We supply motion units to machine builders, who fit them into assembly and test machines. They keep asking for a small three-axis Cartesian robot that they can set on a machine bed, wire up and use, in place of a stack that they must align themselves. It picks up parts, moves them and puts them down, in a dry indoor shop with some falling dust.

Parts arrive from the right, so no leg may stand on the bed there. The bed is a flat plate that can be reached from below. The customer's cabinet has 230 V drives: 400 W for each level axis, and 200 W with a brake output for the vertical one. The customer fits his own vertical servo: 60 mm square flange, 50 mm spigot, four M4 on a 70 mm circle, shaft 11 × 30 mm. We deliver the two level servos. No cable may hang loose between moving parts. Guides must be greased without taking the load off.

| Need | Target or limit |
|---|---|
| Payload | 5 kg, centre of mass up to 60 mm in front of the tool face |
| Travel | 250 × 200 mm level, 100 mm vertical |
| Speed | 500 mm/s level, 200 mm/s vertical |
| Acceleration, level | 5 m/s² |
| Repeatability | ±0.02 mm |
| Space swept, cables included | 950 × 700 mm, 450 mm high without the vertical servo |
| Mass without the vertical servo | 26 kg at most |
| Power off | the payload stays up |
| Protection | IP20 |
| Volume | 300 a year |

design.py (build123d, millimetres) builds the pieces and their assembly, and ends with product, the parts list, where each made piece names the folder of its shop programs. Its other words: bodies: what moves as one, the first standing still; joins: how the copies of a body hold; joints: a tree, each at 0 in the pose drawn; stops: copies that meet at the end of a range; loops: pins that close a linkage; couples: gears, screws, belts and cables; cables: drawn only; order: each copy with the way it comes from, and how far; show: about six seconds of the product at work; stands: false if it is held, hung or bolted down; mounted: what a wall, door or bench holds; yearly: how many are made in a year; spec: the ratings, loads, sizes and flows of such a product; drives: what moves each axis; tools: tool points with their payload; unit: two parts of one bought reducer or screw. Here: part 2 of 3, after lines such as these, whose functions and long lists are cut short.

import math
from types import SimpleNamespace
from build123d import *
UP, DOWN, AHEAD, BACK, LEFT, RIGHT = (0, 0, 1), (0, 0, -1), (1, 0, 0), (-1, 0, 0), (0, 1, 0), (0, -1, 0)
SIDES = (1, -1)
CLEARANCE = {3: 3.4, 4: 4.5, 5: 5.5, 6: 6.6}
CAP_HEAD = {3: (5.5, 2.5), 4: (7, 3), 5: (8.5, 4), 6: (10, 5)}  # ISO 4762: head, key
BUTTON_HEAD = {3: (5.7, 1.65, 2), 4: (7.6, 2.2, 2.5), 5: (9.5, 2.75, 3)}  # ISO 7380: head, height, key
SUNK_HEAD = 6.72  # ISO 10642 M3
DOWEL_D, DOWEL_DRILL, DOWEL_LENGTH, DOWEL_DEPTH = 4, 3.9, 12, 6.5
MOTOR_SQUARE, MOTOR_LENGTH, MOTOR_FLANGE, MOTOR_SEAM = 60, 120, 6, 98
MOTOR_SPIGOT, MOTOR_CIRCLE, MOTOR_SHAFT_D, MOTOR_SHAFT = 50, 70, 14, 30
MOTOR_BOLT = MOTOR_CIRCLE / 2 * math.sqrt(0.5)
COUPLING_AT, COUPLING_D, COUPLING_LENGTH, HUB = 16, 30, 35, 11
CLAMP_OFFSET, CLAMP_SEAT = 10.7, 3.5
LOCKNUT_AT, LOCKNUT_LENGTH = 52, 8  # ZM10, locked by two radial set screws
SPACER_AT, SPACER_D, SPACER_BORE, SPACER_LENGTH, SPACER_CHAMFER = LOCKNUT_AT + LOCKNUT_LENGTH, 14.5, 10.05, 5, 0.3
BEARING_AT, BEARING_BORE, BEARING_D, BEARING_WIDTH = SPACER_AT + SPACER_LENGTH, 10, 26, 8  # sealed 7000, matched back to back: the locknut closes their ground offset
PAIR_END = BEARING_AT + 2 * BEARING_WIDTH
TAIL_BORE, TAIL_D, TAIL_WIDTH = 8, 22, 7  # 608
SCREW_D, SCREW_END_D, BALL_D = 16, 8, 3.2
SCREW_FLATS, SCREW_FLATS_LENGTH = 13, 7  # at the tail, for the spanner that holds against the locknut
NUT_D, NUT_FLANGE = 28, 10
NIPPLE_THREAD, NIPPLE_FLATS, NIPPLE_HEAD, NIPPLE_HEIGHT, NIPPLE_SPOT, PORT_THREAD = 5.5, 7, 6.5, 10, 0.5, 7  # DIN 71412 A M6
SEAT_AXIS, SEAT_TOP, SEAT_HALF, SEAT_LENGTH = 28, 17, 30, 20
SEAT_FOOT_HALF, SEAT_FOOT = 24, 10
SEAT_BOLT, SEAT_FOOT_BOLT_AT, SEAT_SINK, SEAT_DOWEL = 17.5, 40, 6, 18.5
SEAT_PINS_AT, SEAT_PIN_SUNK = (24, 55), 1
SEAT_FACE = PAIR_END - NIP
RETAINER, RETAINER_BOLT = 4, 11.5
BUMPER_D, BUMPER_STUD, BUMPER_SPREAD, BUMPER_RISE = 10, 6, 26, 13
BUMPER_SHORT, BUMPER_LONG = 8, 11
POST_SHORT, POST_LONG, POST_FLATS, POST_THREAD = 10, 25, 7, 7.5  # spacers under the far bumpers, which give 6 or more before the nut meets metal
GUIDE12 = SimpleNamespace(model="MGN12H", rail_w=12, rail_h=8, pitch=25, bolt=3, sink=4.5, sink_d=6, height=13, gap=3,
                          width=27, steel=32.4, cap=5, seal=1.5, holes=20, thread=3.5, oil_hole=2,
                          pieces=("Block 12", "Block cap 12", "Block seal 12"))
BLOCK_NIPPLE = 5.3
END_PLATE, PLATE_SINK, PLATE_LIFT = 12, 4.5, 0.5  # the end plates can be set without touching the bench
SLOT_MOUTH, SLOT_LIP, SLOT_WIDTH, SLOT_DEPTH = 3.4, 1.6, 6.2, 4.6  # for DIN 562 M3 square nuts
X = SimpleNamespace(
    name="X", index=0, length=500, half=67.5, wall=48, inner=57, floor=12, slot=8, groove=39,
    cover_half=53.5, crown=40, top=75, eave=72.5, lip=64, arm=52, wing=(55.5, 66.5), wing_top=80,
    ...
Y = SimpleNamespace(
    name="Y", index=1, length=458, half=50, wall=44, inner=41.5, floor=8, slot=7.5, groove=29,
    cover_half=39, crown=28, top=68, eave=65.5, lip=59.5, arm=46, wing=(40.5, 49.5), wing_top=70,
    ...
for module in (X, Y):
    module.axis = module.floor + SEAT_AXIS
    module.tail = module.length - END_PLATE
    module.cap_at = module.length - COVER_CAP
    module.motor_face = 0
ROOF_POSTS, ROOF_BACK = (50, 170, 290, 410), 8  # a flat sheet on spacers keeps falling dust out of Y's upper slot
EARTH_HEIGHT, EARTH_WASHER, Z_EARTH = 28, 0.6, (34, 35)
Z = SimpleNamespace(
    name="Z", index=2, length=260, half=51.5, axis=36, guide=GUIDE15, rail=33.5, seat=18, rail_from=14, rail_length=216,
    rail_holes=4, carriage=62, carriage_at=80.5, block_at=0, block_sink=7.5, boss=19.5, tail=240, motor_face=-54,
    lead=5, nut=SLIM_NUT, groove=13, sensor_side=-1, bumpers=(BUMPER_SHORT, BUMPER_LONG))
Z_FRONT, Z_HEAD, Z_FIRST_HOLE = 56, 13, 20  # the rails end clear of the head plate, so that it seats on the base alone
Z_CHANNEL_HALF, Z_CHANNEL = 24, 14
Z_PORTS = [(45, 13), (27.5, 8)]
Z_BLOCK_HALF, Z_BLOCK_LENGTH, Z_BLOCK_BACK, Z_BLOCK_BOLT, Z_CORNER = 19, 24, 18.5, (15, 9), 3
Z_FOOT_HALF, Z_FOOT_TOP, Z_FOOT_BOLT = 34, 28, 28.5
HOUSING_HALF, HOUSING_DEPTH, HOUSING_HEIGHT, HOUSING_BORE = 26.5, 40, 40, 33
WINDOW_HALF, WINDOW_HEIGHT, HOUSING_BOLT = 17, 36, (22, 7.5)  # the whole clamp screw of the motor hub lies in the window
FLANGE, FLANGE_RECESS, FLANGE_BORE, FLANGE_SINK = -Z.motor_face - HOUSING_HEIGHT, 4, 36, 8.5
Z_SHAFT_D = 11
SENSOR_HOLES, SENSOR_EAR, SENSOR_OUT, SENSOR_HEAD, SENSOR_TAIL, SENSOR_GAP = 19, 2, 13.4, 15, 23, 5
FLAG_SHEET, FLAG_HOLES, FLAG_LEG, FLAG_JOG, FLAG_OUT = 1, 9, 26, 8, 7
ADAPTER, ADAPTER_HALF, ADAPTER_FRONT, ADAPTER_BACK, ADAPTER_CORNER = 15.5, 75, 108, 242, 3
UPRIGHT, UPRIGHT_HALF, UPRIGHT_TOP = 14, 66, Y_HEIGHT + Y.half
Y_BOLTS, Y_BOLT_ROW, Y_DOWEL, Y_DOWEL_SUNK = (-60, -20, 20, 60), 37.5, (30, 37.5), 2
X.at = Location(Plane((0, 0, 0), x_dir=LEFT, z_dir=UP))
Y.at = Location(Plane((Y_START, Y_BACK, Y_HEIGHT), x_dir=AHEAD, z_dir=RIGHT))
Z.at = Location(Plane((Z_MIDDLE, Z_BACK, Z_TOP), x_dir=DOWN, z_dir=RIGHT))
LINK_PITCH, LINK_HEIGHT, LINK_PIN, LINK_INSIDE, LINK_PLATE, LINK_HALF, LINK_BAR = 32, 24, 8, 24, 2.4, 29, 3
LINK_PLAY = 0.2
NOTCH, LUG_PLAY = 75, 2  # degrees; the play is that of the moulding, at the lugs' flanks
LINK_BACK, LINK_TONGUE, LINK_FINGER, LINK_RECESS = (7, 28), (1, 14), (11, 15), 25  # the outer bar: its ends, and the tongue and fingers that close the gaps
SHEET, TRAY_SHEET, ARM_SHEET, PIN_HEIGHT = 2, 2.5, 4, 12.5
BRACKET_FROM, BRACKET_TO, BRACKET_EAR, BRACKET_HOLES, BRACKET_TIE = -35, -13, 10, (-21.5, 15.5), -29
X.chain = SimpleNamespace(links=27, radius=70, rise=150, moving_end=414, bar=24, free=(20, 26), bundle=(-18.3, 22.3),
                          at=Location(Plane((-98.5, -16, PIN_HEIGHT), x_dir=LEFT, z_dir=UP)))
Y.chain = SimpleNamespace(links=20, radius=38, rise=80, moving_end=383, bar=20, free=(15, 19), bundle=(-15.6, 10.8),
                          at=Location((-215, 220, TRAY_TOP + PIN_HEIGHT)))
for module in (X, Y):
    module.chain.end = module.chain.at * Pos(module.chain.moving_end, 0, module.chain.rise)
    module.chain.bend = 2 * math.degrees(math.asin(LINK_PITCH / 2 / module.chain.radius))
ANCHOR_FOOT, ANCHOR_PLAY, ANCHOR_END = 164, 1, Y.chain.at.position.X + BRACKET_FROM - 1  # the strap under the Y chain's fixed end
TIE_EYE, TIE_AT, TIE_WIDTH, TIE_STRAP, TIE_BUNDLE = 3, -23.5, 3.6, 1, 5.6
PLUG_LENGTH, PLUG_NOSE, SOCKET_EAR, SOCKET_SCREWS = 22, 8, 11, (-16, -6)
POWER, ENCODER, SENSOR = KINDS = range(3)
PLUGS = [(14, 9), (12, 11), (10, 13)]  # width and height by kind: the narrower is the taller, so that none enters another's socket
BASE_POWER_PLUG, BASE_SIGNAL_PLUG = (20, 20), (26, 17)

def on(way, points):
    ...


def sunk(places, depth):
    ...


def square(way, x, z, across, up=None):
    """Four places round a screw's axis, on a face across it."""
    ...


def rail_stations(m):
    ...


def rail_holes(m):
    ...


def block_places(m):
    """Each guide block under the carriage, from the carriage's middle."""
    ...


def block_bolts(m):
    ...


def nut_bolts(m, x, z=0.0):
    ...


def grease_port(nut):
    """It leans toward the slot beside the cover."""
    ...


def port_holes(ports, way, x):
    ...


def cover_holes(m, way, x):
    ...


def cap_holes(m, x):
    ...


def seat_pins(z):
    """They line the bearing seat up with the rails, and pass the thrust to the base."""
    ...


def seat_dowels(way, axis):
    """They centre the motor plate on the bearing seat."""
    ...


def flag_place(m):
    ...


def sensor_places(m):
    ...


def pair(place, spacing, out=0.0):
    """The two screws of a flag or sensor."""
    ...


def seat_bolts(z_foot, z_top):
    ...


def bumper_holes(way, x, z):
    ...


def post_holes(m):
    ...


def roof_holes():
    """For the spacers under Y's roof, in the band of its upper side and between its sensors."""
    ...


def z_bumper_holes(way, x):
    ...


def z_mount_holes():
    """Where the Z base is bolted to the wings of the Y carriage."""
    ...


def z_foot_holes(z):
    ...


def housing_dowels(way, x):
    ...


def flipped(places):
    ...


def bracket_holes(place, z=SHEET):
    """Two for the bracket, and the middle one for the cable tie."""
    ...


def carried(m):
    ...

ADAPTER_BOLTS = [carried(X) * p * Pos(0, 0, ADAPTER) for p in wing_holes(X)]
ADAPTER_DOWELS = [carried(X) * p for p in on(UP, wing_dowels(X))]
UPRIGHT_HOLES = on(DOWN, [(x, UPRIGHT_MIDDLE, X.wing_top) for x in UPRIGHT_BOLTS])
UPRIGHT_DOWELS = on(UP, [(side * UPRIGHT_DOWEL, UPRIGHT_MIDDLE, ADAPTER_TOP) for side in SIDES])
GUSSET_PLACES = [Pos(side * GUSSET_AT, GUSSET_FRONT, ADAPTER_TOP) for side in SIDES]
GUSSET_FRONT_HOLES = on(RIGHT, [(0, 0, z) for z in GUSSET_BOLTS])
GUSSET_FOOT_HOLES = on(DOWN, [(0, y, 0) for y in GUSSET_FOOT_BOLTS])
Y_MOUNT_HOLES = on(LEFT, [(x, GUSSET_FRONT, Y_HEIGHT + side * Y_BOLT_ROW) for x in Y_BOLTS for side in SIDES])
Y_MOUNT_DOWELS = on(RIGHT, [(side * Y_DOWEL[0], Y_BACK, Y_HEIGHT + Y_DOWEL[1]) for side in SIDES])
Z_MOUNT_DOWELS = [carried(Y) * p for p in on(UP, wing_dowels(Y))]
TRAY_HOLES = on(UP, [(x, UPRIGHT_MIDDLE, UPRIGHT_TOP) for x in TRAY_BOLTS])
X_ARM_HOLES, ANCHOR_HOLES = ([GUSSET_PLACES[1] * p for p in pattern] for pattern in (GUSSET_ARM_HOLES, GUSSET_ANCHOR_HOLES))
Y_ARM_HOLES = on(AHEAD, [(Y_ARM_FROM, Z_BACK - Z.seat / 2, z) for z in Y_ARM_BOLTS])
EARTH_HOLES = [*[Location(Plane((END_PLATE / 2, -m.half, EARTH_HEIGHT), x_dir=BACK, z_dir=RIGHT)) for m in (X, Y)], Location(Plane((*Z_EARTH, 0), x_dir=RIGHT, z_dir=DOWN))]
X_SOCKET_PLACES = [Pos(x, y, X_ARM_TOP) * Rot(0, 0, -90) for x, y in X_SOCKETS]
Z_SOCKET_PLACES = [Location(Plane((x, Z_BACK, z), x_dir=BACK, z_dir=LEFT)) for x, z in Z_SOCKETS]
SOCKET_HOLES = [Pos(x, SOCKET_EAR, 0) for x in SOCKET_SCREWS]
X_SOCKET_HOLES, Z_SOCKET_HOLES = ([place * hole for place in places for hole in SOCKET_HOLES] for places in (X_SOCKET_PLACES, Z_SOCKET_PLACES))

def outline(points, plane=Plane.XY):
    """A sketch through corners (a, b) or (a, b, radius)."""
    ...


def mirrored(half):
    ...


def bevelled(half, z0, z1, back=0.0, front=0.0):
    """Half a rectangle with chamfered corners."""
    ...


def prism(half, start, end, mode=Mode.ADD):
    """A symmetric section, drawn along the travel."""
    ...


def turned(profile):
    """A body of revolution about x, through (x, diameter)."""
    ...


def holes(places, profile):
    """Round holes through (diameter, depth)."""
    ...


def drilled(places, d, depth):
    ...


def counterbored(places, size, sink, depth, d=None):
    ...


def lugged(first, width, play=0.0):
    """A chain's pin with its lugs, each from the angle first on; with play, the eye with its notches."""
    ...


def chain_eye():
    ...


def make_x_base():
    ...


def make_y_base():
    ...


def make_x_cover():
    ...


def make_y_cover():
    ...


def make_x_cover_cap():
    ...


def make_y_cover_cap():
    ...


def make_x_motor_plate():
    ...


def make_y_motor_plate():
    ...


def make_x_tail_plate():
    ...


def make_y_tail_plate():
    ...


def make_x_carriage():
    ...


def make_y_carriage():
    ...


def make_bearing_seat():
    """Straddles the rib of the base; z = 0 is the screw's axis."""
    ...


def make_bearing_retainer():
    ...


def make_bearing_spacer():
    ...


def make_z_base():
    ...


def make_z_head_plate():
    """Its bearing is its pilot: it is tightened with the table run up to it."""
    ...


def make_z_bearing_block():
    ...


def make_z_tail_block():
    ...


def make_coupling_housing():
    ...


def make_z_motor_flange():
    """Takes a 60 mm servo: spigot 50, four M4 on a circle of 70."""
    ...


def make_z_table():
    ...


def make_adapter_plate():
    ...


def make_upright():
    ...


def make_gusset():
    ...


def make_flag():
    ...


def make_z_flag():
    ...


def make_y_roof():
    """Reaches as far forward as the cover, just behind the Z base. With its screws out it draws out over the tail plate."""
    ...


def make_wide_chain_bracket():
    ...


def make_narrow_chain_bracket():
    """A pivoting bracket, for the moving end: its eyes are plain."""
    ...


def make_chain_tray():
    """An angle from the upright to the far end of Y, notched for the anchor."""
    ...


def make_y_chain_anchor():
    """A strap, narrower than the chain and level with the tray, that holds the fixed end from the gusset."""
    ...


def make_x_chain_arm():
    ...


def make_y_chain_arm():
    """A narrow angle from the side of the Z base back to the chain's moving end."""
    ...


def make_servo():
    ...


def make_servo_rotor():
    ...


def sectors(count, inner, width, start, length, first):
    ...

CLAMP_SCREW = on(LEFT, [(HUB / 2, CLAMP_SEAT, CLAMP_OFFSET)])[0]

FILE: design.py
def coupling_hub(bore):
    with BuildPart() as piece:
        turned([(0, bore + 1), (0, COUPLING_D - 1), (0.5, COUPLING_D), (HUB, COUPLING_D), (HUB, bore), (0.5, bore)])
        sectors(2, 8.7, 45, HUB, COUPLING_LENGTH - 2 * HUB - 1, 0)
        Box(HUB, 1, COUPLING_D, align=(Align.MIN, Align.CENTER, Align.MIN), mode=Mode.SUBTRACT)
        holes(sunk([CLAMP_SCREW], -10), [(6, 0), (6, 10), (3.4, 10), (3.4, 10 + CLAMP_SEAT), (3, 10 + CLAMP_SEAT), (3, 26)])
    return piece.part


def make_spider():
    length = COUPLING_LENGTH - 2 * HUB - 2
    with BuildPart() as piece:
        turned([(0, MOTOR_SHAFT_D + 0.6), (0, 17), (length, 17), (length, MOTOR_SHAFT_D + 0.6)])
        sectors(4, 8, 45, 0, length, 45)
    return piece.part


def ball_screw(m):
    """With machined ends; x = 0 is the motor's face."""
    tail, start, thread = m.tail - m.motor_face, COUPLING_AT + COUPLING_LENGTH - HUB, PAIR_END + RETAINER + 1
    groove, end = tail + TAIL_WIDTH, tail + TAIL_WIDTH + 2.2
    steps = [(start, 0), (start, SCREW_END_D - 1), (start + 0.5, SCREW_END_D), (LOCKNUT_AT - 0.5, SCREW_END_D), (LOCKNUT_AT - 0.5, BEARING_BORE - 1),
             (LOCKNUT_AT, BEARING_BORE), (PAIR_END, BEARING_BORE), (PAIR_END, SPACER_D), (thread, SPACER_D), (thread, SCREW_D),
             (tail - 1.5, SCREW_D), (tail - 1.5, 11.5), (tail, 11.5), (tail, TAIL_BORE), (groove, TAIL_BORE), (groove, 6), (groove + 0.75, 6),
             (groove + 0.75, TAIL_BORE), (end - 0.4, TAIL_BORE), (end, TAIL_BORE - 0.8), (end, 0)]
    with BuildPart() as piece:
        turned(steps)
        with Locations(*[(tail - 1.5, side * (SCREW_FLATS + SCREW_D) / 2, 0) for side in SIDES]):
            Box(SCREW_FLATS_LENGTH, SCREW_D, SCREW_D, align=(Align.MAX, Align.CENTER, Align.CENTER), mode=Mode.SUBTRACT)
        path = Wire([Edge.make_helix(m.lead, m.lead, SCREW_D / 2 + 0.4, normal=AHEAD)])
        ball = Face(Wire.make_circle(BALL_D / 2, Plane(path @ 0, z_dir=(path @ 0).cross(Vector(AHEAD)))))
        track = Solid.sweep(ball, path, is_frenet=True).rotate(Axis.X, 30)
        for k in range(int((tail - thread - 7) / m.lead)):
            add(track.moved(Pos(thread + 3 + k * m.lead, 0, 0)), mode=Mode.SUBTRACT, clean=False)
    return piece.part


def ball_nut(m):
    nut = m.nut
    with BuildPart() as piece:
        turned([(-nut.body, SCREW_D + 0.1), (-nut.body, NUT_D - 1), (0.5 - nut.body, NUT_D - 0.03), (0, NUT_D - 0.03), (0, nut.flange),
                (NUT_FLANGE, nut.flange), (NUT_FLANGE, SCREW_D + 0.1)])
        Box(4 * nut.body, 2 * nut.flange, nut.flats, mode=Mode.INTERSECT)
        if nut.sink:
            counterbored(nut_bolts(m, NUT_FLANGE), nut.bolt, nut.sink, NUT_FLANGE, 7.6)
        else:
            drilled(nut_bolts(m, NUT_FLANGE) + port_holes([(nut.circle / 2, 0)], AHEAD, NUT_FLANGE), CLEARANCE[nut.bolt], NUT_FLANGE)
        for d, depth in ((8.5, 0), (6, PORT_THREAD), (2.5, nut.flange / 2)):  # spot face, thread and grease way
            drilled(sunk([grease_port(nut)], -NIPPLE_SPOT), d, NIPPLE_SPOT + depth)
    return piece.part


def make_nut_nipple():
    head = NIPPLE_HEAD / 2
    with BuildPart() as piece:
        revolve(outline([(0, -NIPPLE_THREAD), (2.5, -NIPPLE_THREAD), (3, 0.5 - NIPPLE_THREAD), (3, 3), (2.2, 4), (2.2, 5.5), (head, 7), (head, 8),
                         (1.5, NIPPLE_HEIGHT), (0, NIPPLE_HEIGHT)], Plane.XZ), Axis.Z)
        with BuildSketch():
            RegularPolygon(NIPPLE_FLATS / 2, 6, major_radius=False)
        extrude(amount=3)
    return piece.part


def make_locknut():
    with BuildPart() as piece:
        turned([(0, BEARING_BORE), (0, 17), (0.5, 18), (LOCKNUT_LENGTH - 1.5, 18), (LOCKNUT_LENGTH, SPACER_D), (LOCKNUT_LENGTH, BEARING_BORE)])
        with Locations(Plane.YZ), PolarLocations(9, 4, 45):
            Box(3, 3, 2 * LOCKNUT_LENGTH, mode=Mode.SUBTRACT)
        for way, side in zip((UP, DOWN), SIDES):  # the sockets of its set screws
            holes(on(way, [(LOCKNUT_LENGTH / 2, 0, side * 9)]), [(4, 0), (4, 0.5), (2.3, 0.5), (2.3, 2.5)])
    return piece.part


def ring(bore, outside, width):
    with BuildPart() as piece:
        Cylinder(outside / 2, width, align=(Align.CENTER, Align.CENTER, Align.MIN))
        Hole(bore / 2)
    return piece.part


def rail(m):
    g = m.guide
    waist = [(g.rail_w / 2, g.rail_h * 0.45), (g.rail_w / 2 - 1.2, g.rail_h * 0.6), (g.rail_w / 2 - 1.2, g.rail_h * 0.7), (g.rail_w / 2, g.rail_h * 0.82)]
    with BuildPart() as piece:
        prism([*bevelled(g.rail_w / 2, 0, g.rail_h, back=0.5)[:2], *waist, *bevelled(g.rail_w / 2, 0, g.rail_h, front=0.5)[1:]], m.rail_from, m.rail_from + m.rail_length)
        counterbored(on(UP, [(x, 0, g.rail_h) for x in rail_stations(m)]), g.bolt, g.sink, g.rail_h, g.sink_d)
    return piece.part


def block_slice(g, start, end, inset):
    """Wraps the rail and hooks into its raceways."""
    y = g.rail_w / 2 + 0.05
    hook = [(y, g.rail_h + 0.3), (y, g.rail_h * 0.815), (y - 1.2, g.rail_h * 0.695), (y - 1.2, g.rail_h * 0.605), (y, g.rail_h * 0.455)]
    prism([*hook, (y, g.gap), *bevelled(g.width / 2 - inset, g.gap, g.height - inset, front=0.5)], start, end)


def block_threads(g):
    return on(UP, [(a * g.holes / 2, b * g.holes / 2, g.height) for a in SIDES for b in SIDES])


def guide_block(g):
    with BuildPart() as piece:
        block_slice(g, -g.steel / 2, g.steel / 2, 0)
        drilled(block_threads(g), g.bolt, g.thread + 0.5)
    return piece.part


def block_end(g, start, length):
    with BuildPart() as piece:
        block_slice(g, start, start + length, 0.3)
        if g.oil_hole:
            drilled(on(BACK, [(start, 0, (g.rail_h + g.height) / 2)]), g.oil_hole, length)
    return piece.part


def block_cap(g):
    return block_end(g, g.steel / 2, g.cap)


def block_seal(g):
    return block_end(g, g.steel / 2 + g.cap, g.seal)


def make_grease_nipple():
    with BuildPart() as piece:
        with BuildSketch(Plane.YZ):
            RegularPolygon(2.5, 6, major_radius=False)
        extrude(amount=1.5)
        turned([(1.5, 0), (1.5, 2.6), (3.2, 2.6), (4.2, 4), (4.8, 3.6), (BLOCK_NIPPLE, 2), (BLOCK_NIPPLE, 0)])
    return piece.part


def bumper(length):
    with BuildPart() as piece:
        Cylinder(BUMPER_D / 2, length, align=(Align.CENTER, Align.CENTER, Align.MIN))
        fillet(piece.edges().sort_by(Axis.Z)[-1], 1.5)
        Cylinder(2, BUMPER_STUD, align=(Align.CENTER, Align.CENTER, Align.MAX))
    return piece.part


def bumper_post(length):
    with BuildPart() as piece:
        with BuildSketch():
            RegularPolygon(POST_FLATS / 2, 6, major_radius=False)
        extrude(amount=length)
        Cylinder(2, BUMPER_STUD, align=(Align.CENTER, Align.CENTER, Align.MAX))
        drilled([Pos(0, 0, length)], 4, POST_THREAD)
    return piece.part


def make_sensor():
    fork = (SENSOR_OUT - SENSOR_GAP) / 2
    with BuildPart() as piece:
        body = [(0, -10), (1.5, -10), (1.5, -SENSOR_TAIL), (SENSOR_OUT - 1.5, -SENSOR_TAIL), (SENSOR_OUT - 1.5, -10), (SENSOR_OUT, -10),
                (SENSOR_OUT, SENSOR_HEAD, 1), (fork + SENSOR_GAP, SENSOR_HEAD), (fork + SENSOR_GAP, 6), (fork, 6), (fork, SENSOR_HEAD), (0, SENSOR_HEAD)]
        extrude(outline(body, Plane.YZ), 3.2, both=True)
        with BuildSketch(Plane.XZ):
            SlotCenterToCenter(SENSOR_HOLES, 6.4)
        extrude(amount=-SENSOR_EAR)
        drilled(pair(Pos(), SENSOR_HOLES, SENSOR_EAR), 3.2, SENSOR_EAR)
    return piece.part


def chain_link(chain, last=False):
    """Pins at the origin and eyes one pitch on; the last link has plain pins in place of its eyes."""
    r, step, side, (tip, tongue) = LINK_HEIGHT / 2, LINK_INSIDE + LINK_PLATE, LINK_INSIDE - LINK_PLAY, LINK_TONGUE
    straight, lug = LUG_PLAY - NOTCH / 2, NOTCH - chain.bend - 2 * LUG_PLAY  # the width of the lugs sets the radius
    pivot = Circle(LINK_PIN / 2)
    with BuildSketch() as inner:
        Circle(r)
        Rectangle(LINK_PITCH - r - 0.5, LINK_HEIGHT, align=(Align.MIN, Align.CENTER))
    with BuildSketch() as outer:
        with Locations((LINK_PITCH, 0)):
            Circle(r)
            Rectangle(LINK_PITCH - 7.8, LINK_HEIGHT, align=(Align.MAX, Align.CENTER))
            if not last:
                add(chain_eye(), mode=Mode.SUBTRACT)
        Circle(r + 0.4, mode=Mode.SUBTRACT)
    with BuildPart() as piece:
        extrude(Plane.XZ.offset(LINK_INSIDE) * inner.sketch, LINK_PLATE)
        extrude(Plane.XZ.offset(step + LINK_PLAY) * outer.sketch, LINK_HALF - step - LINK_PLAY)
        with Locations((LINK_PITCH / 2, -step, 0)):
            Box(LINK_PITCH - LINK_HEIGHT - 1, 2 * LINK_PLATE + 0.4, LINK_HEIGHT)
        extrude(Plane.XZ.offset(step) * lugged(straight, lug), LINK_HALF - step, dir=RIGHT)
        if last:
            extrude(Plane.XZ.offset(LINK_INSIDE) * Pos(LINK_PITCH, 0) * pivot, LINK_PLATE + LINK_PLAY, dir=RIGHT)
        mirror(about=Plane.XZ)
        with Locations((LINK_PITCH / 2, 0, r - LINK_BAR / 2)):
            Box(chain.bar, 2 * side, LINK_BAR)
        back = [(tongue, tip), (tongue, LINK_BACK[0]), (side, LINK_BACK[0]), (side, LINK_BACK[1]), (LINK_FINGER[1], LINK_BACK[1]),
                (LINK_FINGER[1], LINK_PITCH), (LINK_FINGER[0] + 2, LINK_PITCH), (LINK_FINGER[0], LINK_RECESS)]
        extrude(outline([(x, y) for y, x in mirrored(back)], Plane.XY.offset(-r)), LINK_BAR, dir=UP)
    return piece.part


def cable_tie(chain):
    """With a screw eye; the origin lies on the chain's last pin."""
    (left, right), floor = chain.bundle, SHEET - PIN_HEIGHT
    with BuildPart() as piece:
        with BuildSketch(Plane.XY.offset(floor)), Locations((BRACKET_TIE, 0)):
            Circle(4.5)
            Rectangle(TIE_AT + TIE_WIDTH - BRACKET_TIE, 7, align=(Align.MIN, Align.CENTER))
            Circle(CLEARANCE[4] / 2, mode=Mode.SUBTRACT)
        extrude(amount=TIE_EYE)
        with BuildSketch(Plane.YZ.offset(TIE_AT)):
            with Locations((0, floor)):
                Rectangle(7, -floor, align=(Align.CENTER, Align.MIN))
            with Locations(((left + right) / 2, 0)):
                SlotOverall(right - left + 2 * TIE_STRAP, TIE_BUNDLE + 2 * TIE_STRAP)
                SlotOverall(right - left, TIE_BUNDLE, mode=Mode.SUBTRACT)
        extrude(amount=TIE_WIDTH)
    return piece.part


def plug(width, height):
    """Keyed; its leads enter at the origin's end."""
    with BuildPart() as piece:
        prism(bevelled(width / 2, 0, height, 1, 1), 0, PLUG_LENGTH - PLUG_NOSE)
        prism(bevelled(width / 2 - 1.6, 1.6, height - 1.6, front=2), PLUG_LENGTH - PLUG_NOSE, PLUG_LENGTH)
    return piece.part


def socket(width, height):
    """Its mouth lies at the origin and faces +x."""
    with BuildPart() as piece:
        prism(bevelled(width / 2, 0, height, front=1), -PLUG_LENGTH, 0)
        prism(bevelled(width / 2 - 1.5, 1.5, height - 1.5, front=2), -PLUG_NOSE - 0.2, 0, Mode.SUBTRACT)
        with BuildSketch():
            Rectangle(PLUG_LENGTH, SOCKET_EAR + 4, align=(Align.MAX, Align.MIN))
            Rectangle(PLUG_LENGTH, width / 2, align=(Align.MAX, Align.MIN), mode=Mode.SUBTRACT)
            with Locations(*SOCKET_HOLES):
                Circle(CLEARANCE[3] / 2, mode=Mode.SUBTRACT)
        extrude(amount=SHEET)
    return piece.part


def make_earth_lug():
    with BuildPart() as piece:
        with BuildSketch():
            Circle(5)
            Rectangle(9, 4, align=(Align.MIN, Align.CENTER))
            Circle(2.65, mode=Mode.SUBTRACT)
        extrude(amount=1)
        with Locations((11, 0, 2)):
            Cylinder(2, 8, rotation=(0, 90, 0))
    return piece.part


# Standard parts
def screw(size, length, head, key, sunk_by=0.0):
    with BuildPart() as piece:
        tip = 0.12 * size
        revolve(outline([(0, -length), (size / 2 - tip, -length), (size / 2, tip - length), (size / 2, -sunk_by), *head, (0, head[-1][1])], Plane.XZ), Axis.Z)
        with BuildSketch(Plane.XY.offset(head[-1][1])):
            RegularPolygon(key / 2, 6, major_radius=False)
        extrude(amount=-min(0.55 * size, 0.7 * (head[-1][1] + sunk_by)), mode=Mode.SUBTRACT)
    return piece.part


def cap_screw(size, length):
    d, key = CAP_HEAD[size]
    return screw(size, length, [(d / 2, 0), (d / 2, 0.9 * size), (d / 2 - 0.1 * size, size)], key)


def button_screw(size, length):
    d, high, key = BUTTON_HEAD[size]
    return screw(size, length, [(d / 2, 0), (d / 2, 0.15 * high), (0.4 * d, 0.6 * high), (0.62 * key, high)], key)


def make_sunk_screw():
    return screw(3, 10, [(SUNK_HEAD / 2, 0)], 2, (SUNK_HEAD - 3) / 2)


def make_dowel():
    with BuildPart() as piece:
        Cylinder(DOWEL_D / 2, DOWEL_LENGTH, align=(Align.CENTER, Align.CENTER, Align.MIN))
        chamfer(piece.edges().filter_by(GeomType.CIRCLE), 0.4)
    return piece.part


def nut(size, flats, height, corners):
    with BuildPart() as piece:
        with BuildSketch():
            RegularPolygon(flats / 2, corners, major_radius=False, rotation=45 if corners == 4 else 0)
            Circle(size / 2, mode=Mode.SUBTRACT)
        extrude(amount=height)
    return piece.part


def make_lock_nut():
    with BuildPart() as piece:
        add(nut(4, 7, 3.2, 6))
        with Locations((0, 0, 3.2)):
            Cylinder(3.3, 1.8, align=(Align.CENTER, Align.CENTER, Align.MIN))
        Hole(2)
    return piece.part


def make_e_clip():
    with BuildPart() as piece:
        with BuildSketch():
            Circle(6)
            Circle(3, mode=Mode.SUBTRACT)
            Polygon((0, -2.65), (6, -2.65), (6, 2.65), (0, 2.65), align=None, mode=Mode.SUBTRACT)
        extrude(amount=0.7)
    return piece.part


# How a chain lies
def chain_angles(chain, travel=0.0):
    """The heading of each link when the carriage has travelled so far: a lower run, a half circle and an upper run."""
    def laid(centre):
        def path(s):
            turn = min(max(s - centre, 0) / radius, math.pi)
            return min(s, centre) + radius * math.sin(turn) - max(s - centre - math.pi * radius, 0), radius * (1 - math.cos(turn))

        stations = [0]
        for _ in range(chain.links):
            stations.append(halve(lambda s: math.dist(path(s), path(stations[-1])) - LINK_PITCH, stations[-1], stations[-1] + 2 * LINK_PITCH))
        return [path(s) for s in stations]

    radius = chain.rise / 2
    while True:
        pins = laid(halve(lambda centre: laid(centre)[-1][0] - chain.moving_end - travel, 0, chain.links * LINK_PITCH))
        short = chain.rise - pins[-1][1]
        if abs(short) < 0.001:
            break
        radius += short / 2  # near the far end the upper run is used up, and the last link tilts in its bracket
    return [abs(math.degrees(math.atan2(b[1] - a[1], b[0] - a[0]))) for a, b in zip(pins, pins[1:])]


def halve(error, low, high):
    for _ in range(32):
        middle = (low + high) / 2
        low, high = (middle, high) if error(middle) < 0 else (low, middle)
    return low


def chain_bends(chain, travel=0.0):
    angles = chain_angles(chain, travel)
    return [b - a for a, b in zip([0, *angles], angles)]


def link_places(chain):
    places, place = [], chain.at
    for bend in chain_bends(chain):
        places.append(place * Rot(0, -bend, 0))
        place = places[-1] * Pos(LINK_PITCH, 0, 0)
    return places


# Where things go
COVERED, AXES = (X, Y), (X, Y, Z)
X.links, Y.links = link_places(X.chain), link_places(Y.chain)
ALONG = Rot(0, 90, 0)  # lays a standard part's z along the travel
BASE_PLUGS = [X.chain.at * Pos(BRACKET_FROM - 6, lane, -PIN_HEIGHT) * Rot(0, 0, 180) for lane in (16, -9)]  # power, signal
X_PLUGS = [*[Pos(x, -52, 0) * Rot(0, 0, 90) for x in (44, 60)], Pos(76, 100, 0) * Rot(0, 0, -90)]  # by kind


def on_axis(m, x):
    """On the screw's axis, from the motor's face."""
    return m.at * Pos(m.motor_face + x, 0, m.axis)


def motor_place(m):
    return on_axis(m, 0) * Rot(90 if m is X else 0, 0, 0)


def hub_places(m):
    """The clamp screw of the motor hub faces a side slot, or on Z the rear window."""
    hub = on_axis(m, COUPLING_AT) * Rot(-90 if m is Z else 0, 0, 0)
    return hub, hub * Pos(COUPLING_LENGTH, 0, 0) * Rot(0, 0, 180) * Rot(90, 0, 0)


def nut_place(m):
    return carried(m) * Pos(m.carriage / 2, 0, m.axis)


def nut_screw_places(m):
    return [nut_place(m) * p for p in nut_bolts(m, NUT_FLANGE - m.nut.sink)]


def guide_places(m, ends=False):
    return [carried(m) * p * Rot(0, 0, turn) for p in block_places(m) for turn in ((0, 180) if ends else (0,))]


def nipple_places(m):
    g = m.guide
    return [carried(m) * p * Rot(0, 0, 0 if p.position.X > 0 else 180) * Pos(g.steel / 2 + g.cap + g.seal, 0, g.height - 4.5) for p in block_places(m)]


def bumper_places(m, end):
    if m is Z:
        return [m.at * p for p in (z_bumper_holes(BACK, Z.tail) if end else z_bumper_holes(AHEAD, Z_HEAD + Z_BLOCK_LENGTH))]
    return [m.at * p for p in (sunk(post_holes(m), -m.post) if end else bumper_holes(AHEAD, SEAT_FACE, m.axis))]


def within(m, places):
    return [m.at * p for p in places]


DOWELS = {
    **{f"{m.name} seat": within(m, seat_dowels(AHEAD, m.axis)) for m in COVERED}, **{f"{m.name} cover": within(m, cover_holes(m, AHEAD, END_PLATE)) for m in COVERED},
    **{f"{m.name} seat foot": within(m, sunk(seat_pins(m.floor), -SEAT_PIN_SUNK)) for m in COVERED},
    "housing": within(Z, housing_dowels(AHEAD, 0)), "flange": within(Z, housing_dowels(AHEAD, -HOUSING_HEIGHT)), "adapter": ADAPTER_DOWELS, "upright": UPRIGHT_DOWELS,
    "Y mount": sunk(Y_MOUNT_DOWELS, Y_DOWEL_SUNK), "Z mount": Z_MOUNT_DOWELS}
BUMPERS = {length: [(m, end) for m in AXES for end in (0, 1) if m.bumpers[end] == length] for length in (BUMPER_SHORT, BUMPER_LONG)}
BOLTED_ENDS = [(X.chain.end, ARM_SHEET), (Y.chain.at, ARM_SHEET), (Y.chain.end, TRAY_SHEET)]  # the fourth end is screwed to the bench
BRACKET_BOLTS = [p for place, _ in BOLTED_ENDS for p in bracket_holes(place)[:2]]
TIE_BOLTS = [bracket_holes(place, SHEET + TIE_EYE)[2] for place, _ in BOLTED_ENDS]
BRACKET_NUTS = [p for place, t in BOLTED_ENDS for p in flipped(bracket_holes(place, -t))]
EARTHS = [m.at * hole for m, hole in zip(AXES, EARTH_HOLES)]
PLUGGED = Pos(PLUG_LENGTH - PLUG_NOSE, 0, 0) * Rot(0, 0, 180)
Y_PLUGS, Z_SENSOR_PLUG = [p * PLUGGED for p in X_SOCKET_PLACES], Z_SOCKET_PLACES[SENSOR] * PLUGGED


def copies(piece, places):
    return [place * piece for place in places]


if __name__ == "__main__":
    sensor, nipple = make_sensor(), make_grease_nipple()
    assembly = Compound(children=[
        X.at * make_x_base(),  # X base-1
        X.at * make_x_cover(),  # X cover-1
        X.at * make_x_cover_cap(),  # X cover cap-1
        X.at * make_x_motor_plate(),  # X motor plate-1
        X.at * make_x_tail_plate(),  # X tail plate-1
        carried(X) * make_x_carriage(),  # X carriage-1
        Y.at * make_y_base(),  # Y base-1
        Y.at * make_y_cover(),  # Y cover-1
        Y.at * make_y_cover_cap(),  # Y cover cap-1
        Y.at * make_y_roof(),  # Y roof-1
        Y.at * make_y_motor_plate(),  # Y motor plate-1
        Y.at * make_y_tail_plate(),  # Y tail plate-1
        carried(Y) * make_y_carriage(),  # Y carriage-1
        Z.at * make_z_base(),  # Z base-1
        Z.at * make_z_head_plate(),  # Z head plate-1
        Z.at * make_z_bearing_block(),  # Z bearing block-1
        Z.at * make_z_tail_block(),  # Z tail block-1
        Z.at * make_coupling_housing(),  # Coupling housing-1
        Z.at * make_z_motor_flange(),  # Z motor flange-1
        carried(Z) * make_z_table(),  # Z table-1
        Location() * make_adapter_plate(),  # Adapter plate-1
        Location() * make_upright(),  # Upright-1
        *copies(make_gusset(), GUSSET_PLACES),  # Gusset
        Location() * make_chain_tray(),  # Chain tray-1
        Location() * make_x_chain_arm(),  # X chain arm-1
        Location() * make_y_chain_arm(),  # Y chain arm-1
        Location() * make_y_chain_anchor(),  # Y chain anchor-1
        *copies(make_wide_chain_bracket(), [m.chain.at for m in COVERED]),  # Wide chain bracket
        *copies(make_narrow_chain_bracket(), [m.chain.end for m in COVERED]),  # Narrow chain bracket
        *copies(make_flag(), [carried(m) * flag_place(m) for m in COVERED]),  # Flag
        carried(Z) * flag_place(Z) * make_z_flag(),  # Z flag-1
        *copies(make_bearing_seat(), [on_axis(m, 0) for m in COVERED]),  # Bearing seat
        *copies(make_bearing_retainer(), [on_axis(m, PAIR_END) * ALONG for m in COVERED]),  # Bearing retainer
        *copies(make_bearing_spacer(), [on_axis(m, SPACER_AT) * ALONG for m in AXES]),  # Bearing spacer
        *copies(make_servo(), [motor_place(m) for m in COVERED]),  # Servo
        *copies(make_servo_rotor(), [motor_place(m) for m in COVERED]),  # Servo rotor
        *copies(coupling_hub(MOTOR_SHAFT_D), [hub_places(m)[0] for m in COVERED]),  # Motor hub
        hub_places(Z)[0] * coupling_hub(Z_SHAFT_D),  # Z motor hub-1
        *copies(coupling_hub(SCREW_END_D), [hub_places(m)[1] for m in AXES]),  # Screw hub
        *copies(make_spider(), [on_axis(m, COUPLING_AT + HUB + 1) for m in AXES]),  # Spider
        on_axis(X, 0) * ball_screw(X),  # X ball screw-1
        on_axis(Y, 0) * ball_screw(Y),  # Y ball screw-1
        on_axis(Z, 0) * ball_screw(Z),  # Z ball screw-1
        nut_place(X) * ball_nut(X),  # X ball nut-1
        nut_place(Y) * ball_nut(Y),  # Y ball nut-1
        nut_place(Z) * ball_nut(Z),  # Z ball nut-1
        *copies(make_nut_nipple(), [nut_place(m) * grease_port(m.nut) for m in AXES]),  # Nut nipple
        *copies(make_locknut(), [on_axis(m, LOCKNUT_AT) for m in AXES]),  # Locknut
        *copies(ring(BEARING_BORE, 15.5, BEARING_WIDTH), [on_axis(m, BEARING_AT + k * BEARING_WIDTH) * ALONG for m in AXES for k in (0, 1)]),  # Fixed bearing inner ring
        *copies(ring(15.6, BEARING_D, BEARING_WIDTH), [on_axis(m, BEARING_AT + k * BEARING_WIDTH) * ALONG for m in AXES for k in (0, 1)]),  # Fixed bearing outer ring
        *copies(ring(TAIL_BORE, 12.5, TAIL_WIDTH), [m.at * Pos(m.tail, 0, m.axis) * ALONG for m in AXES]),  # Tail bearing inner ring

        *copies(ring(12.6, TAIL_D, TAIL_WIDTH), [m.at * Pos(m.tail, 0, m.axis) * ALONG for m in AXES]),  # Tail bearing outer ring
        *copies(make_e_clip(), [m.at * Pos(m.tail + TAIL_WIDTH, 0, m.axis) * ALONG for m in AXES]),  # Tail clip
        *copies(rail(X), within(X, [Pos(0, side * X.rail, X.seat) for side in SIDES])),  # X rail
        *copies(rail(Y), within(Y, [Pos(0, side * Y.rail, Y.seat) for side in SIDES])),  # Y rail
        *copies(rail(Z), within(Z, [Pos(0, side * Z.rail, Z.seat) for side in SIDES])),  # Z rail
        *copies(guide_block(X.guide), guide_places(X)),  # X block
        *copies(block_cap(X.guide), guide_places(X, True)),  # X block cap
        *copies(block_seal(X.guide), guide_places(X, True)),  # X block seal
        *copies(nipple, nipple_places(X)),  # X block nipple
        *copies(guide_block(Y.guide), guide_places(Y)),  # Block 12
        *copies(block_cap(Y.guide), guide_places(Y, True)),  # Block cap 12
        *copies(block_seal(Y.guide), guide_places(Y, True)),  # Block seal 12
        *copies(guide_block(Z.guide), guide_places(Z)),  # Block 15
        *copies(block_cap(Z.guide), guide_places(Z, True)),  # Block cap 15
        *copies(block_seal(Z.guide), guide_places(Z, True)),  # Block seal 15
        *copies(nipple, nipple_places(Z)),  # Grease nipple
        *copies(bumper(BUMPER_SHORT), [p for at in BUMPERS[BUMPER_SHORT] for p in bumper_places(*at)]),  # Short bumper
        *copies(bumper(BUMPER_LONG), [p for at in BUMPERS[BUMPER_LONG] for p in bumper_places(*at)]),  # Long bumper
        *copies(bumper_post(X.post), within(X, post_holes(X))),  # Short bumper post
        *copies(bumper_post(Y.post), within(Y, post_holes(Y) + roof_holes())),  # Bumper post
        *copies(sensor, within(X, sensor_places(X))),  # X sensor
        *copies(sensor, within(Y, sensor_places(Y))),  # Y sensor
        *copies(sensor, within(Z, sensor_places(Z))),  # Z sensor
        *copies(chain_link(X.chain), X.links[:-1]),  # X chain link
        X.links[-1] * chain_link(X.chain, last=True),  # X chain end link-1
        *copies(chain_link(Y.chain), Y.links[:-1]),  # Y chain link
        Y.links[-1] * chain_link(Y.chain, last=True),  # Y chain end link-1
        *copies(cable_tie(X.chain), [X.chain.at, X.chain.end]),  # X cable tie
        *copies(cable_tie(Y.chain), [Y.chain.at, Y.chain.end]),  # Y cable tie
        *copies(socket(*PLUGS[POWER]), [X_SOCKET_PLACES[POWER], Z_SOCKET_PLACES[POWER]]),  # Power socket
        *copies(socket(*PLUGS[ENCODER]), [X_SOCKET_PLACES[ENCODER], Z_SOCKET_PLACES[ENCODER]]),  # Encoder socket
        *copies(socket(*PLUGS[SENSOR]), [X_SOCKET_PLACES[SENSOR], Z_SOCKET_PLACES[SENSOR]]),  # Sensor socket
        *copies(plug(*PLUGS[POWER]), [X_PLUGS[POWER], Y_PLUGS[POWER]]),  # Power plug
        *copies(plug(*PLUGS[ENCODER]), [X_PLUGS[ENCODER], Y_PLUGS[ENCODER]]),  # Encoder plug
        *copies(plug(*PLUGS[SENSOR]), [X_PLUGS[SENSOR], Y_PLUGS[SENSOR], Z_SENSOR_PLUG]),  # Sensor plug
        BASE_PLUGS[0] * plug(*BASE_POWER_PLUG),  # Base power plug-1
        BASE_PLUGS[1] * plug(*BASE_SIGNAL_PLUG),  # Base signal plug-1
        *copies(ring(5.3, 10, EARTH_WASHER), EARTHS),  # Toothed washer
        *copies(make_earth_lug(), sunk(EARTHS, -EARTH_WASHER)),  # Earth lug
        *copies(button_screw(5, 8), sunk(EARTHS, -EARTH_WASHER - 1)),  # Earth screw
        *copies(make_dowel(), sunk(sum(DOWELS.values(), []), DOWEL_LENGTH / 2)),  # Dowel
        *copies(cap_screw(4, 20), [p for m in (X, Z) for p in within(m, sunk(rail_holes(m), m.guide.sink - m.guide.rail_h))]),  # Rail screw 15
        *copies(cap_screw(3, 8), within(Y, sunk(rail_holes(Y), GUIDE12.sink - GUIDE12.rail_h))),  # Rail screw 12
        *copies(cap_screw(4, 20), [carried(X) * p for p in sunk(block_bolts(X), X.block_sink)]),  # X block screw
        *copies(cap_screw(3, 35), [carried(Y) * p for p in sunk(block_bolts(Y), Y.block_sink)]),  # Y block screw
        *copies(cap_screw(4, 12), [carried(Z) * p for p in sunk(block_bolts(Z), Z.block_sink)]),  # Z block screw
        *copies(cap_screw(5, 18), nut_screw_places(X) + nut_screw_places(Y)),  # Nut screw
        *copies(cap_screw(4, 12), nut_screw_places(Z)),  # Z nut screw
        *copies(cap_screw(4, 16), [p for m in COVERED for p in within(m, seat_bolts(m.floor + SEAT_FOOT, 0)[0])]),  # Seat foot screw
        *copies(cap_screw(4, 45), [p for m in COVERED for p in within(m, seat_bolts(0, m.axis + SEAT_TOP - SEAT_SINK)[1])]),  # Seat screw
        *copies(make_sunk_screw(), [p for m in COVERED for p in within(m, square(AHEAD, PAIR_END + RETAINER, m.axis, RETAINER_BOLT))]),  # Retainer screw
        *copies(cap_screw(3, 10), [p * CLAMP_SCREW for m in AXES for p in hub_places(m)]),  # Hub screw
        *copies(cap_screw(4, 16), [p for m in COVERED for p in within(m, port_holes(m.ports, BACK, PLATE_SINK) + port_holes(m.ports, AHEAD, m.length - PLATE_SINK))]),  # End plate screw
        *copies(button_screw(3, 10), [p for m in COVERED for p in within(m, cover_holes(m, AHEAD, m.length) + cap_holes(m, m.length))]),  # Cover screw
        *copies(cap_screw(4, 16), [p for m in COVERED for p in within(m, square(BACK, -MOTOR_FLANGE, m.axis, MOTOR_BOLT))]),  # Motor screw
        *copies(cap_screw(4, 16), within(Z, port_holes(Z_PORTS, BACK, PLATE_SINK) + square(BACK, PLATE_SINK, Z.axis, *Z_BLOCK_BOLT))),  # Head plate screw
        *copies(cap_screw(4, 55), within(Z, square(BACK, Z.motor_face + FLANGE_SINK, Z.axis, *HOUSING_BOLT))),  # Housing screw
        *copies(cap_screw(4, 14), within(Z, z_foot_holes(Z_FOOT_TOP - PLATE_SINK))),  # Tail block screw
        *copies(cap_screw(6, 20), sunk(ADAPTER_BOLTS + UPRIGHT_HOLES, 6.5)),  # Adapter screw
        *copies(cap_screw(5, 20), sunk([g * p for g in GUSSET_PLACES for p in GUSSET_FOOT_HOLES], 5.5 - ADAPTER)),  # Gusset foot screw
        *copies(cap_screw(5, 16), sunk([g * p for g in GUSSET_PLACES for p in GUSSET_FRONT_HOLES], 5.5 - UPRIGHT)),  # Gusset screw
        *copies(cap_screw(5, 16), sunk(Y_MOUNT_HOLES, 5.5)),  # Y mount screw
        *copies(cap_screw(5, 16), within(Z, sunk(z_mount_holes()[0], 5.5) + sunk(z_mount_holes()[1], 5.5 + Z.seat - Z_CHANNEL))),  # Z mount screw
        *copies(button_screw(4, 8), sunk(TRAY_HOLES, -TRAY_SHEET)),  # Tray screw
        *copies(button_screw(4, 8), within(Y, sunk(roof_holes(), -Y.post - SHEET))),  # Roof screw
        *copies(cap_screw(4, 10), sunk(X_ARM_HOLES, -ARM_SHEET) + sunk(Y_ARM_HOLES, -TRAY_SHEET) + sunk(ANCHOR_HOLES, -ARM_SHEET)),  # Arm screw
        *copies(button_screw(4, 12), BRACKET_BOLTS),  # Bracket screw
        *copies(button_screw(4, 16), TIE_BOLTS),  # Tie screw
        *copies(make_lock_nut(), BRACKET_NUTS),  # Bracket nut
        *copies(button_screw(3, 6), [carried(m) * p for m in AXES for p in pair(flag_place(m), FLAG_HOLES, FLAG_SHEET)]),  # Flag screw
        *copies(button_screw(3, 6), [m.at * p for m in AXES for s in sensor_places(m) for p in pair(s, SENSOR_HOLES, SENSOR_EAR)]),  # Sensor screw
        *copies(nut(3, 5.5, 1.8, 4), [m.at * s * Pos(side * SENSOR_HOLES / 2, -SLOT_LIP, 0) * Rot(90, 0, 0) for m in COVERED for s in sensor_places(m) for side in (-m.sensor_side, m.sensor_side)]),  # Slot nut
        *copies(button_screw(3, 6), sunk(X_SOCKET_HOLES, -SHEET)),  # Socket screw
        *copies(button_screw(3, 8), sunk(Z_SOCKET_HOLES, -SHEET)),  # Z socket screw
    ])


# Copies by name
def of(piece, count=1, skip=0):
    return [f"{piece}-{skip + k + 1}" for k in range(count)]


def own(m, piece, count=1):
    """One axis's copies of a piece that the axes share."""
    return of(piece, count, m.index * count)


def listed(piece, groups, key):
    """The copies of one group, out of groups that stand one after another."""
    keys = list(groups)
    return of(piece, len(groups[key]), sum(len(groups[k]) for k in keys[:keys.index(key)]))


def dowels(key):
    return listed("Dowel", DOWELS, key)


def bumpers(m, end):
    length = m.bumpers[end]
    return of({BUMPER_SHORT: "Short", BUMPER_LONG: "Long"}[length] + " bumper", 2, 2 * BUMPERS[length].index((m, end)))


def blocks(m):
    """Each guide block with its end caps, seals and nipple."""
    return [[name for piece, count in zip(m.guide.pieces, (1, 2, 2, 1)) for name in of(piece, count, count * k)] for k in range(len(block_places(m)))]


def nut_screws(m):
    return of("Z nut screw", 4) if m is Z else own(m, "Nut screw", 4)


def rail_screws(m):
    return of(f"Rail screw {m.guide.rail_w}", 2 * m.rail_holes, 2 * X.rail_holes if m is Z else 0)


def links(m):
    return of(f"{m.name} chain link", m.chain.links - 1) + of(f"{m.name} chain end link")


def motor_hub(m):
    return of("Z motor hub") if m is Z else own(m, "Motor hub")


def slider(m):
    body = of("Z table") + of("Z flag") if m is Z else of(f"{m.name} carriage") + own(m, "Flag")
    return [*body, *sum(blocks(m), []), *of(f"{m.name} block screw", len(block_bolts(m))), *of(f"{m.name} ball nut"), *nut_screws(m),
            *own(m, "Nut nipple"), *own(m, "Flag screw", 2)]


def spindle(m):
    return [*of(f"{m.name} ball screw"), *own(m, "Fixed bearing inner ring", 2), *own(m, "Bearing spacer"), *own(m, "Locknut"), *own(m, "Screw hub"), *own(m, "Spider"),
            *motor_hub(m), *own(m, "Hub screw", 2), *own(m, "Tail bearing inner ring"), *own(m, "Tail clip"), *([] if m is Z else own(m, "Servo rotor"))]


# Order of assembly
def put(names, way, travel=60, frame=Location()):
    heading = (frame * Pos(way)).position - frame.position
    return {"put": names, "from": [round(v, 6) for v in heading], "travel": travel}


def group(name, steps, way, travel, frame=Location()):
    return [{"group": name, "steps": steps}, put(["@" + name], way, travel, frame)]


def bearing(m, kind, k=0):
    count = 2 if kind == "Fixed" else 1
    return [own(m, f"{kind} bearing {side} ring", count)[k] for side in ("inner", "outer")]


def guide_steps(m):
    table = of("Z table") if m is Z else of(f"{m.name} carriage")
    return [{"put": of(f"{m.name} base")}, put(of(f"{m.name} rail", 2), UP, 80, m.at), put(rail_screws(m), UP, 80, m.at),
            *[put(block, AHEAD, m.length, m.at) for block in blocks(m)], put(table, UP, 80, m.at),
            put(of(f"{m.name} block screw", len(block_bolts(m))), UP, 80, m.at)]


def screw_steps(m):
    motor_screw, screw_screw = own(m, "Hub screw", 2)
    return [put(of(f"{m.name} ball screw") + of(f"{m.name} ball nut"), AHEAD, m.length + 40, m.at), put(nut_screws(m), AHEAD, m.length, m.at),
            put(own(m, "Nut nipple"), UP, 40, nut_place(m) * grease_port(m.nut)),
            put(own(m, "Bearing spacer"), BACK, 80, m.at), put(own(m, "Locknut"), BACK, 80, m.at),
            put(own(m, "Screw hub") + own(m, "Spider") + motor_hub(m), BACK, 80, m.at), put([screw_screw], LEFT, 60, hub_places(m)[1]),
            put(bearing(m, "Tail"), AHEAD, 40, m.at), put(own(m, "Tail clip"), BACK, 60, m.at * ALONG)], put([motor_screw], LEFT, 80, hub_places(m)[0])


def sensor_steps(m):
    count, side = len(sensor_places(m)), (0, m.sensor_side, 0)
    return [put(of(f"{m.name} sensor", count), side, 40, m.at), put(of("Sensor screw", 2 * count, 6 * m.index), side, 40, m.at),
            put(of("Z flag") if m is Z else own(m, "Flag"), UP, 60, m.at), put(own(m, "Flag screw", 2), side, 40, m.at)]


def earth_steps(m):
    return [put(own(m, piece), UP, 20, EARTHS[m.index]) for piece in ("Toothed washer", "Earth lug", "Earth screw")]


def covered_steps(m):
    n, plate_screws = m.name, own(m, "End plate screw", 8)
    seat = [{"put": own(m, "Bearing seat")}, *[put(bearing(m, "Fixed", k), AHEAD, 40, m.at) for k in (0, 1)], put(own(m, "Bearing retainer"), AHEAD, 20, m.at),
            put(own(m, "Retainer screw", 4), AHEAD, 30, m.at), put(bumpers(m, 0), AHEAD, 30, m.at), put(dowels(f"{n} seat"), BACK, 30, m.at)]
    tail = [{"put": of(f"{n} tail plate")}, put(of("Short bumper post" if m is X else "Bumper post", 2), BACK, 30, m.at), put(bumpers(m, 1), BACK, 30, m.at)]
    screw_in, clamp_motor = screw_steps(m)
    return [*guide_steps(m), put(dowels(f"{n} seat foot"), UP, 80, m.at), *group(f"{n} bearing seat", seat, UP, 80, m.at),
            put(own(m, "Seat foot screw", 2) + own(m, "Seat screw", 2), UP, 80, m.at), *screw_in,
            put(of(f"{n} motor plate"), BACK, 30, m.at), put(plate_screws[:4], BACK, 30, m.at), put(dowels(f"{n} cover"), AHEAD, 30, m.at),
            *[put([name], AHEAD, m.length, m.at) for name in own(m, "Slot nut", 6)],
            *group(f"{n} tail", tail, AHEAD, 60, m.at), put(plate_screws[4:], AHEAD, 30, m.at),
            put(own(m, "Servo") + own(m, "Servo rotor"), BACK, 50, m.at), put(own(m, "Motor screw", 4), BACK, 150, m.at), clamp_motor, *sensor_steps(m), *earth_steps(m)]


def cover_steps(m):
    """The covers go on last, after greasing, as they do in service."""
    n, screws = m.name, own(m, "Cover screw", 4)
    capped = [{"put": of(f"{n} cover")}, put(of(f"{n} cover cap"), AHEAD, 20, m.at), put(screws[:2], AHEAD, 30, m.at)]
    return [*group(f"{n} capped cover", capped, AHEAD, m.length, m.at), put(screws[2:], AHEAD, 30, m.at)]


def z_steps():
    head = [{"put": of("Z bearing block")}, *[put(bearing(Z, "Fixed", k), UP, 40) for k in (1, 0)], put(of("Z head plate"), UP, 20),
            put(of("Head plate screw", 4, 4), UP, 30), put(bumpers(Z, 0), DOWN, 30)]
    screw_in, clamp_motor = screw_steps(Z)
    return [*guide_steps(Z), *group("Z head", head, UP, 60), put(of("Head plate screw", 4), UP, 30), *screw_in,
            *group("Z tail", [{"put": of("Z tail block")}, put(bumpers(Z, 1), UP, 30)], DOWN, 50), put(of("Tail block screw", 2), RIGHT, 50),
            put(dowels("housing"), UP, 60), put(of("Coupling housing"), UP, 60), put(dowels("flange"), UP, 30), put(of("Z motor flange"), UP, 30),
            put(of("Housing screw", 4), UP, 70), clamp_motor, *sensor_steps(Z), *earth_steps(Z)]


def arm_steps(m, arm_from, sockets_from, socket_screw):
    return [put(of(f"{m.name} chain arm"), arm_from, 90), put(own(m, "Arm screw", 2), arm_from, 40),
            put(own(m, "Power socket") + own(m, "Encoder socket") + own(m, "Sensor socket"), sockets_from, 30), put(of(socket_screw, 6), sockets_from, 30)]


def end_steps(k, bracket, tie):
    nuts = of("Bracket nut", 3, 3 * k)
    return [put([bracket], UP, 30), put(of("Bracket screw", 2, 2 * k), UP, 30), put(nuts[:2], DOWN, 20),
            put([tie], UP, 30), put(of("Tie screw", 1, k), UP, 30), put(nuts[2:], DOWN, 20)]


BRACKET_STEPS = [
    {"put": of("Adapter plate")}, put(dowels("upright"), UP, 30), put(of("Upright"), UP, 30), put(of("Adapter screw", 3, 6), DOWN, 40),
    put(of("Gusset", 2), LEFT, 70), put(of("Gusset screw", 4), RIGHT, 90), put(of("Gusset foot screw", 4), DOWN, 40)]
X_CABLE_STEPS = [*arm_steps(X, BACK, UP, "Socket screw"), *end_steps(0, "Narrow chain bracket-1", "X cable tie-2"), put(["Power plug-2", "Encoder plug-2", "Sensor plug-2"], RIGHT, 20),
                 put(of("Y chain anchor"), BACK, 40), put(of("Arm screw", 2, 4), BACK, 40),
                 put(of("Chain tray"), UP, 40), put(of("Tray screw", 3), UP, 30), *end_steps(1, "Wide chain bracket-2", "Y cable tie-1")]
Y_CABLE_STEPS = [*arm_steps(Y, AHEAD, LEFT, "Z socket screw"), *end_steps(2, "Narrow chain bracket-2", "Y cable tie-2"), put(["Sensor plug-3"], BACK, 20)]
ROOF_STEPS = [put(of("Bumper post", len(ROOF_POSTS), 2), UP, 20), put(of("Y roof"), AHEAD, Y.length), put(of("Roof screw", len(ROOF_POSTS)), UP, 20)]
# Screws in tapped holes take medium threadlocker, except the earth, cover and roof screws. Each carriage is pushed against the blocks of
# its left rail while it is screwed down. Each ball screw is lined up by running the carriage to one end and tightening the nut there,
# then to the other and tightening the tail plate (on Z, the head plate). The clamp of Z's motor hub stays loose for the buyer's servo.
ORDER = [
    *covered_steps(X), put(dowels("adapter"), UP, 30), *group("angle bracket", BRACKET_STEPS, UP, 30), put(of("Adapter screw", 6), UP, 130),
    put(dowels("Y mount"), RIGHT, 90), *group("Y module", covered_steps(Y), RIGHT, 100), put(of("Y mount screw", 8), LEFT, 80),
    put(dowels("Z mount"), RIGHT, 30), *group("Z slide", z_steps(), RIGHT, 60), put(of("Z mount screw", 4), RIGHT, 70),
    *X_CABLE_STEPS, *Y_CABLE_STEPS, put(of("Wide chain bracket"), UP, 30), put(of("X cable tie"), UP, 30),
    *[{"put": [link], "in_place": "opened"} for m in COVERED for link in links(m)],  # the side plates spring over the pins
    put(of("Base power plug") + of("Base signal plug"), RIGHT, 40), put(of("Power plug") + of("Encoder plug") + of("Sensor plug"), AHEAD, 50),
    *cover_steps(X), *cover_steps(Y), *ROOF_STEPS]


def placed(steps):
    return [name for step in steps for name in (placed(step["steps"]) if "group" in step else step["put"]) if name[0] != "@"]


def standing(m, steps):
    return [name for name in placed(steps) if name not in slider(m) + spindle(m)]


# Bodies and joints
CARRIER = {"X": "frame", "Y": "X carriage", "Z": "Y carriage"}
MOVER = {"X": "X carriage", "Y": "Y carriage", "Z": "Z table"}


def link_body(m, k):
    return CARRIER[m.name] if k < 0 else f"{m.name} link {k + 1}"


BODIES = {
    "frame": of("X base"),
    "X carriage": [*slider(X), *placed(BRACKET_STEPS), *standing(Y, covered_steps(Y)), *of("Adapter screw", 6), *dowels("adapter"), *dowels("Y mount"),
                   *of("Y mount screw", 8), *placed(X_CABLE_STEPS), *placed(cover_steps(Y)), *placed(ROOF_STEPS)],
    "Y carriage": [*slider(Y), *standing(Z, z_steps()), *dowels("Z mount"), *of("Z mount screw", 4), *placed(Y_CABLE_STEPS)],
    "Z table": slider(Z),
    **{f"{m.name} screw": spindle(m) for m in AXES},
    **{link_body(m, k): [links(m)[k]] for m in COVERED for k in range(m.chain.links)}}


def point(place):
    return [round(v, 4) for v in place.position]


def heading(place, way=AHEAD):
    return put([], way, frame=place)["from"]


Z.stroke = (Z_HEAD + Z_BLOCK_LENGTH + BUMPER_SHORT + Z.carriage / 2 - Z.carriage_at, Z.tail - BUMPER_LONG - NUT_FLANGE - Z.carriage / 2 - Z.carriage_at)
JOINTS = [
    *[{"name": m.name, "type": "slide", "on": CARRIER[m.name], "moves": MOVER[m.name], "at": point(carried(m) * Pos(0, 0, m.axis)), "axis": heading(m.at), "range": list(m.stroke),
       **({"holds_by": ["Z ball nut-1", "Z ball screw-1"]} if m is Z else {})} for m in AXES],  # the drag of the preloaded nut holds the empty table
    *[{"name": f"{m.name} screw", "type": "hinge", "on": CARRIER[m.name], "moves": f"{m.name} screw", "at": point(on_axis(m, PAIR_END)), "axis": heading(m.at)} for m in AXES],
    *[{"name": f"{m.name} pin {k + 1}", "type": "hinge", "on": link_body(m, k - 1), "moves": link_body(m, k), "at": point(m.links[k]), "axis": heading(m.chain.at, RIGHT),
       "range": [0 if m is Y and not k else round(-bend - LUG_PLAY, 2), round(m.chain.bend + LUG_PLAY - bend, 2)],
       "limp": True}  # from lug to lug; the first link of Y lies on the anchor, and can only lift
      for m in COVERED for k, bend in enumerate(chain_bends(m.chain))]]


def traverse(start, end, steps=20, seconds=1.6):
    """A move of X and Y together that starts and ends gently, with both chains rolling."""
    rest, moves = {m.name: chain_bends(m.chain) for m in COVERED}, []
    for step in range(1, steps + 1):
        share, move = (1 - math.cos(math.pi * step / steps)) / 2, {}
        for m, a, b in zip(COVERED, start, end):
            move[m.name] = round(a + (b - a) * share, 2)
            for k, bend in enumerate(chain_bends(m.chain, move[m.name])):
                if k not in m.chain.free:
                    move[f"{m.name} pin {k + 1}"] = round(bend - rest[m.name][k], 2)
        moves.append({"move": move, "seconds": seconds / steps, "steady": True})
    return moves


DIP = [{"move": {"Z": 100}, "seconds": 0.6}, {"move": {"Z": 0}, "seconds": 0.6}]
REST, PICK, PLACE = (0, 0), (X.stroke[0], Y.stroke[0]), (X.stroke[1], Y.stroke[1])


# Cables
def lead(d, finish, *runs):
    return {"d": d, "finish": finish, "through": [[body, list(at), list(way)] for body, *stations in runs for at, way in stations]}


def through_chain(m, lane):
    """From the moving end to the fixed end, a lane to the side of the middle."""
    places = [(MOVER[m.name], m.chain.end * Pos(BRACKET_FROM, lane, 0) * Rot(0, 0, 180)),
              *[(link_body(m, k), m.links[k] * Pos(LINK_PITCH / 2, lane, 0)) for k in reversed(range(m.chain.links))],
              (CARRIER[m.name], m.chain.at * Pos(BRACKET_TO, lane, 0))]
    return [(body, (point(place), heading(place, BACK))) for body, place in places]


def plug_tail(place, kind, side=0.0):
    place = place * Pos(0, side, PLUGS[kind][1] / 2)
    return point(place), heading(place)


def to_base(lane):
    """Through the X chain to the base plugs: power on the outer side, signals on the inner."""
    return [*through_chain(X, lane), ("frame", (point(X.chain.at * Pos(BRACKET_FROM - 6, lane, -1.5)), RIGHT))]


def socket_tail(places, kind, side=0.0):
    return point(places[kind] * Pos(-PLUG_LENGTH, side, PLUGS[kind][1] / 2)), heading(places[kind], BACK)


def lug_tail(m):
    place = EARTHS[m.index] * Pos(15, 0, EARTH_WASHER + 2)
    return point(place), heading(place)


def outlet(m, which):
    middle, _, width, height = which
    place = motor_place(m) * Pos(middle, -width / 2, MOTOR_SQUARE / 2 + max(height, ENCODER_D) / 2)
    return point(place), DOWN


def sensor_tail(m, k):
    place = m.at * sensor_places(m)[k] * Pos(0, SENSOR_OUT / 2, -SENSOR_TAIL)
    return point(place), heading(place, DOWN)


def y_motor_lead(which, kind, d):
    (x, y, _), _ = outlet(Y, which)
    tail, _ = end = plug_tail(Y_PLUGS[kind], kind)
    return lead(d, BLACK, ("X carriage", outlet(Y, which), ((x, y + 22, 107), LEFT), ((x + 35, 190, 115), (0.7, 0.65, 0.3)), ((tail[0], tail[1] - 20, tail[2]), LEFT), end))


def z_cable(d, kind, side, y_lane, x_lane):
    """From its socket behind Z through both chains; between them it turns under the anchor, the signals above the power."""
    y, x, turn, top = Y.chain.at.position.Y + y_lane, X.chain.at.position.X - x_lane, ANCHOR_END + 9, Y.chain.at.position.Z
    (_, y0, z0), _ = start = socket_tail(Z_SOCKET_PLACES, kind, side)
    end, sweep = Y.chain.end.position, 26 + y_lane / 2
    run, under, back = end.X + BRACKET_FROM - sweep, 167 if kind == POWER else 173, y + 12
    turning = (top - under) / 2
    return lead(d, BLACK, ("Y carriage", start, ((run, y0 + 38, (z0 + end.Z) / 2), (0, 1, (end.Z - z0) / 45)), ((run, y - sweep, end.Z), LEFT)), *through_chain(Y, y_lane),
                ("X carriage", ((turn, y, top), BACK), ((turn - turning, (y + back) / 2, top - turning), (0, 0.3, -1)), ((turn, back, under), AHEAD), ((x - 26, back, under), AHEAD),
                 ((x, back + 26, under), LEFT), ((x, 320, 169), LEFT)), *to_base(x_lane))


def x_sensor_lead(k):
    (_, y, _), _ = sensor_tail(X, k)
    (x, _, _), _ = end = plug_tail(X_PLUGS[SENSOR], SENSOR, 3.3 * (k - 1))
    return lead(SENSOR_D, BLACK, ("frame", sensor_tail(X, k), ((x, y - 14, 3), RIGHT), end))
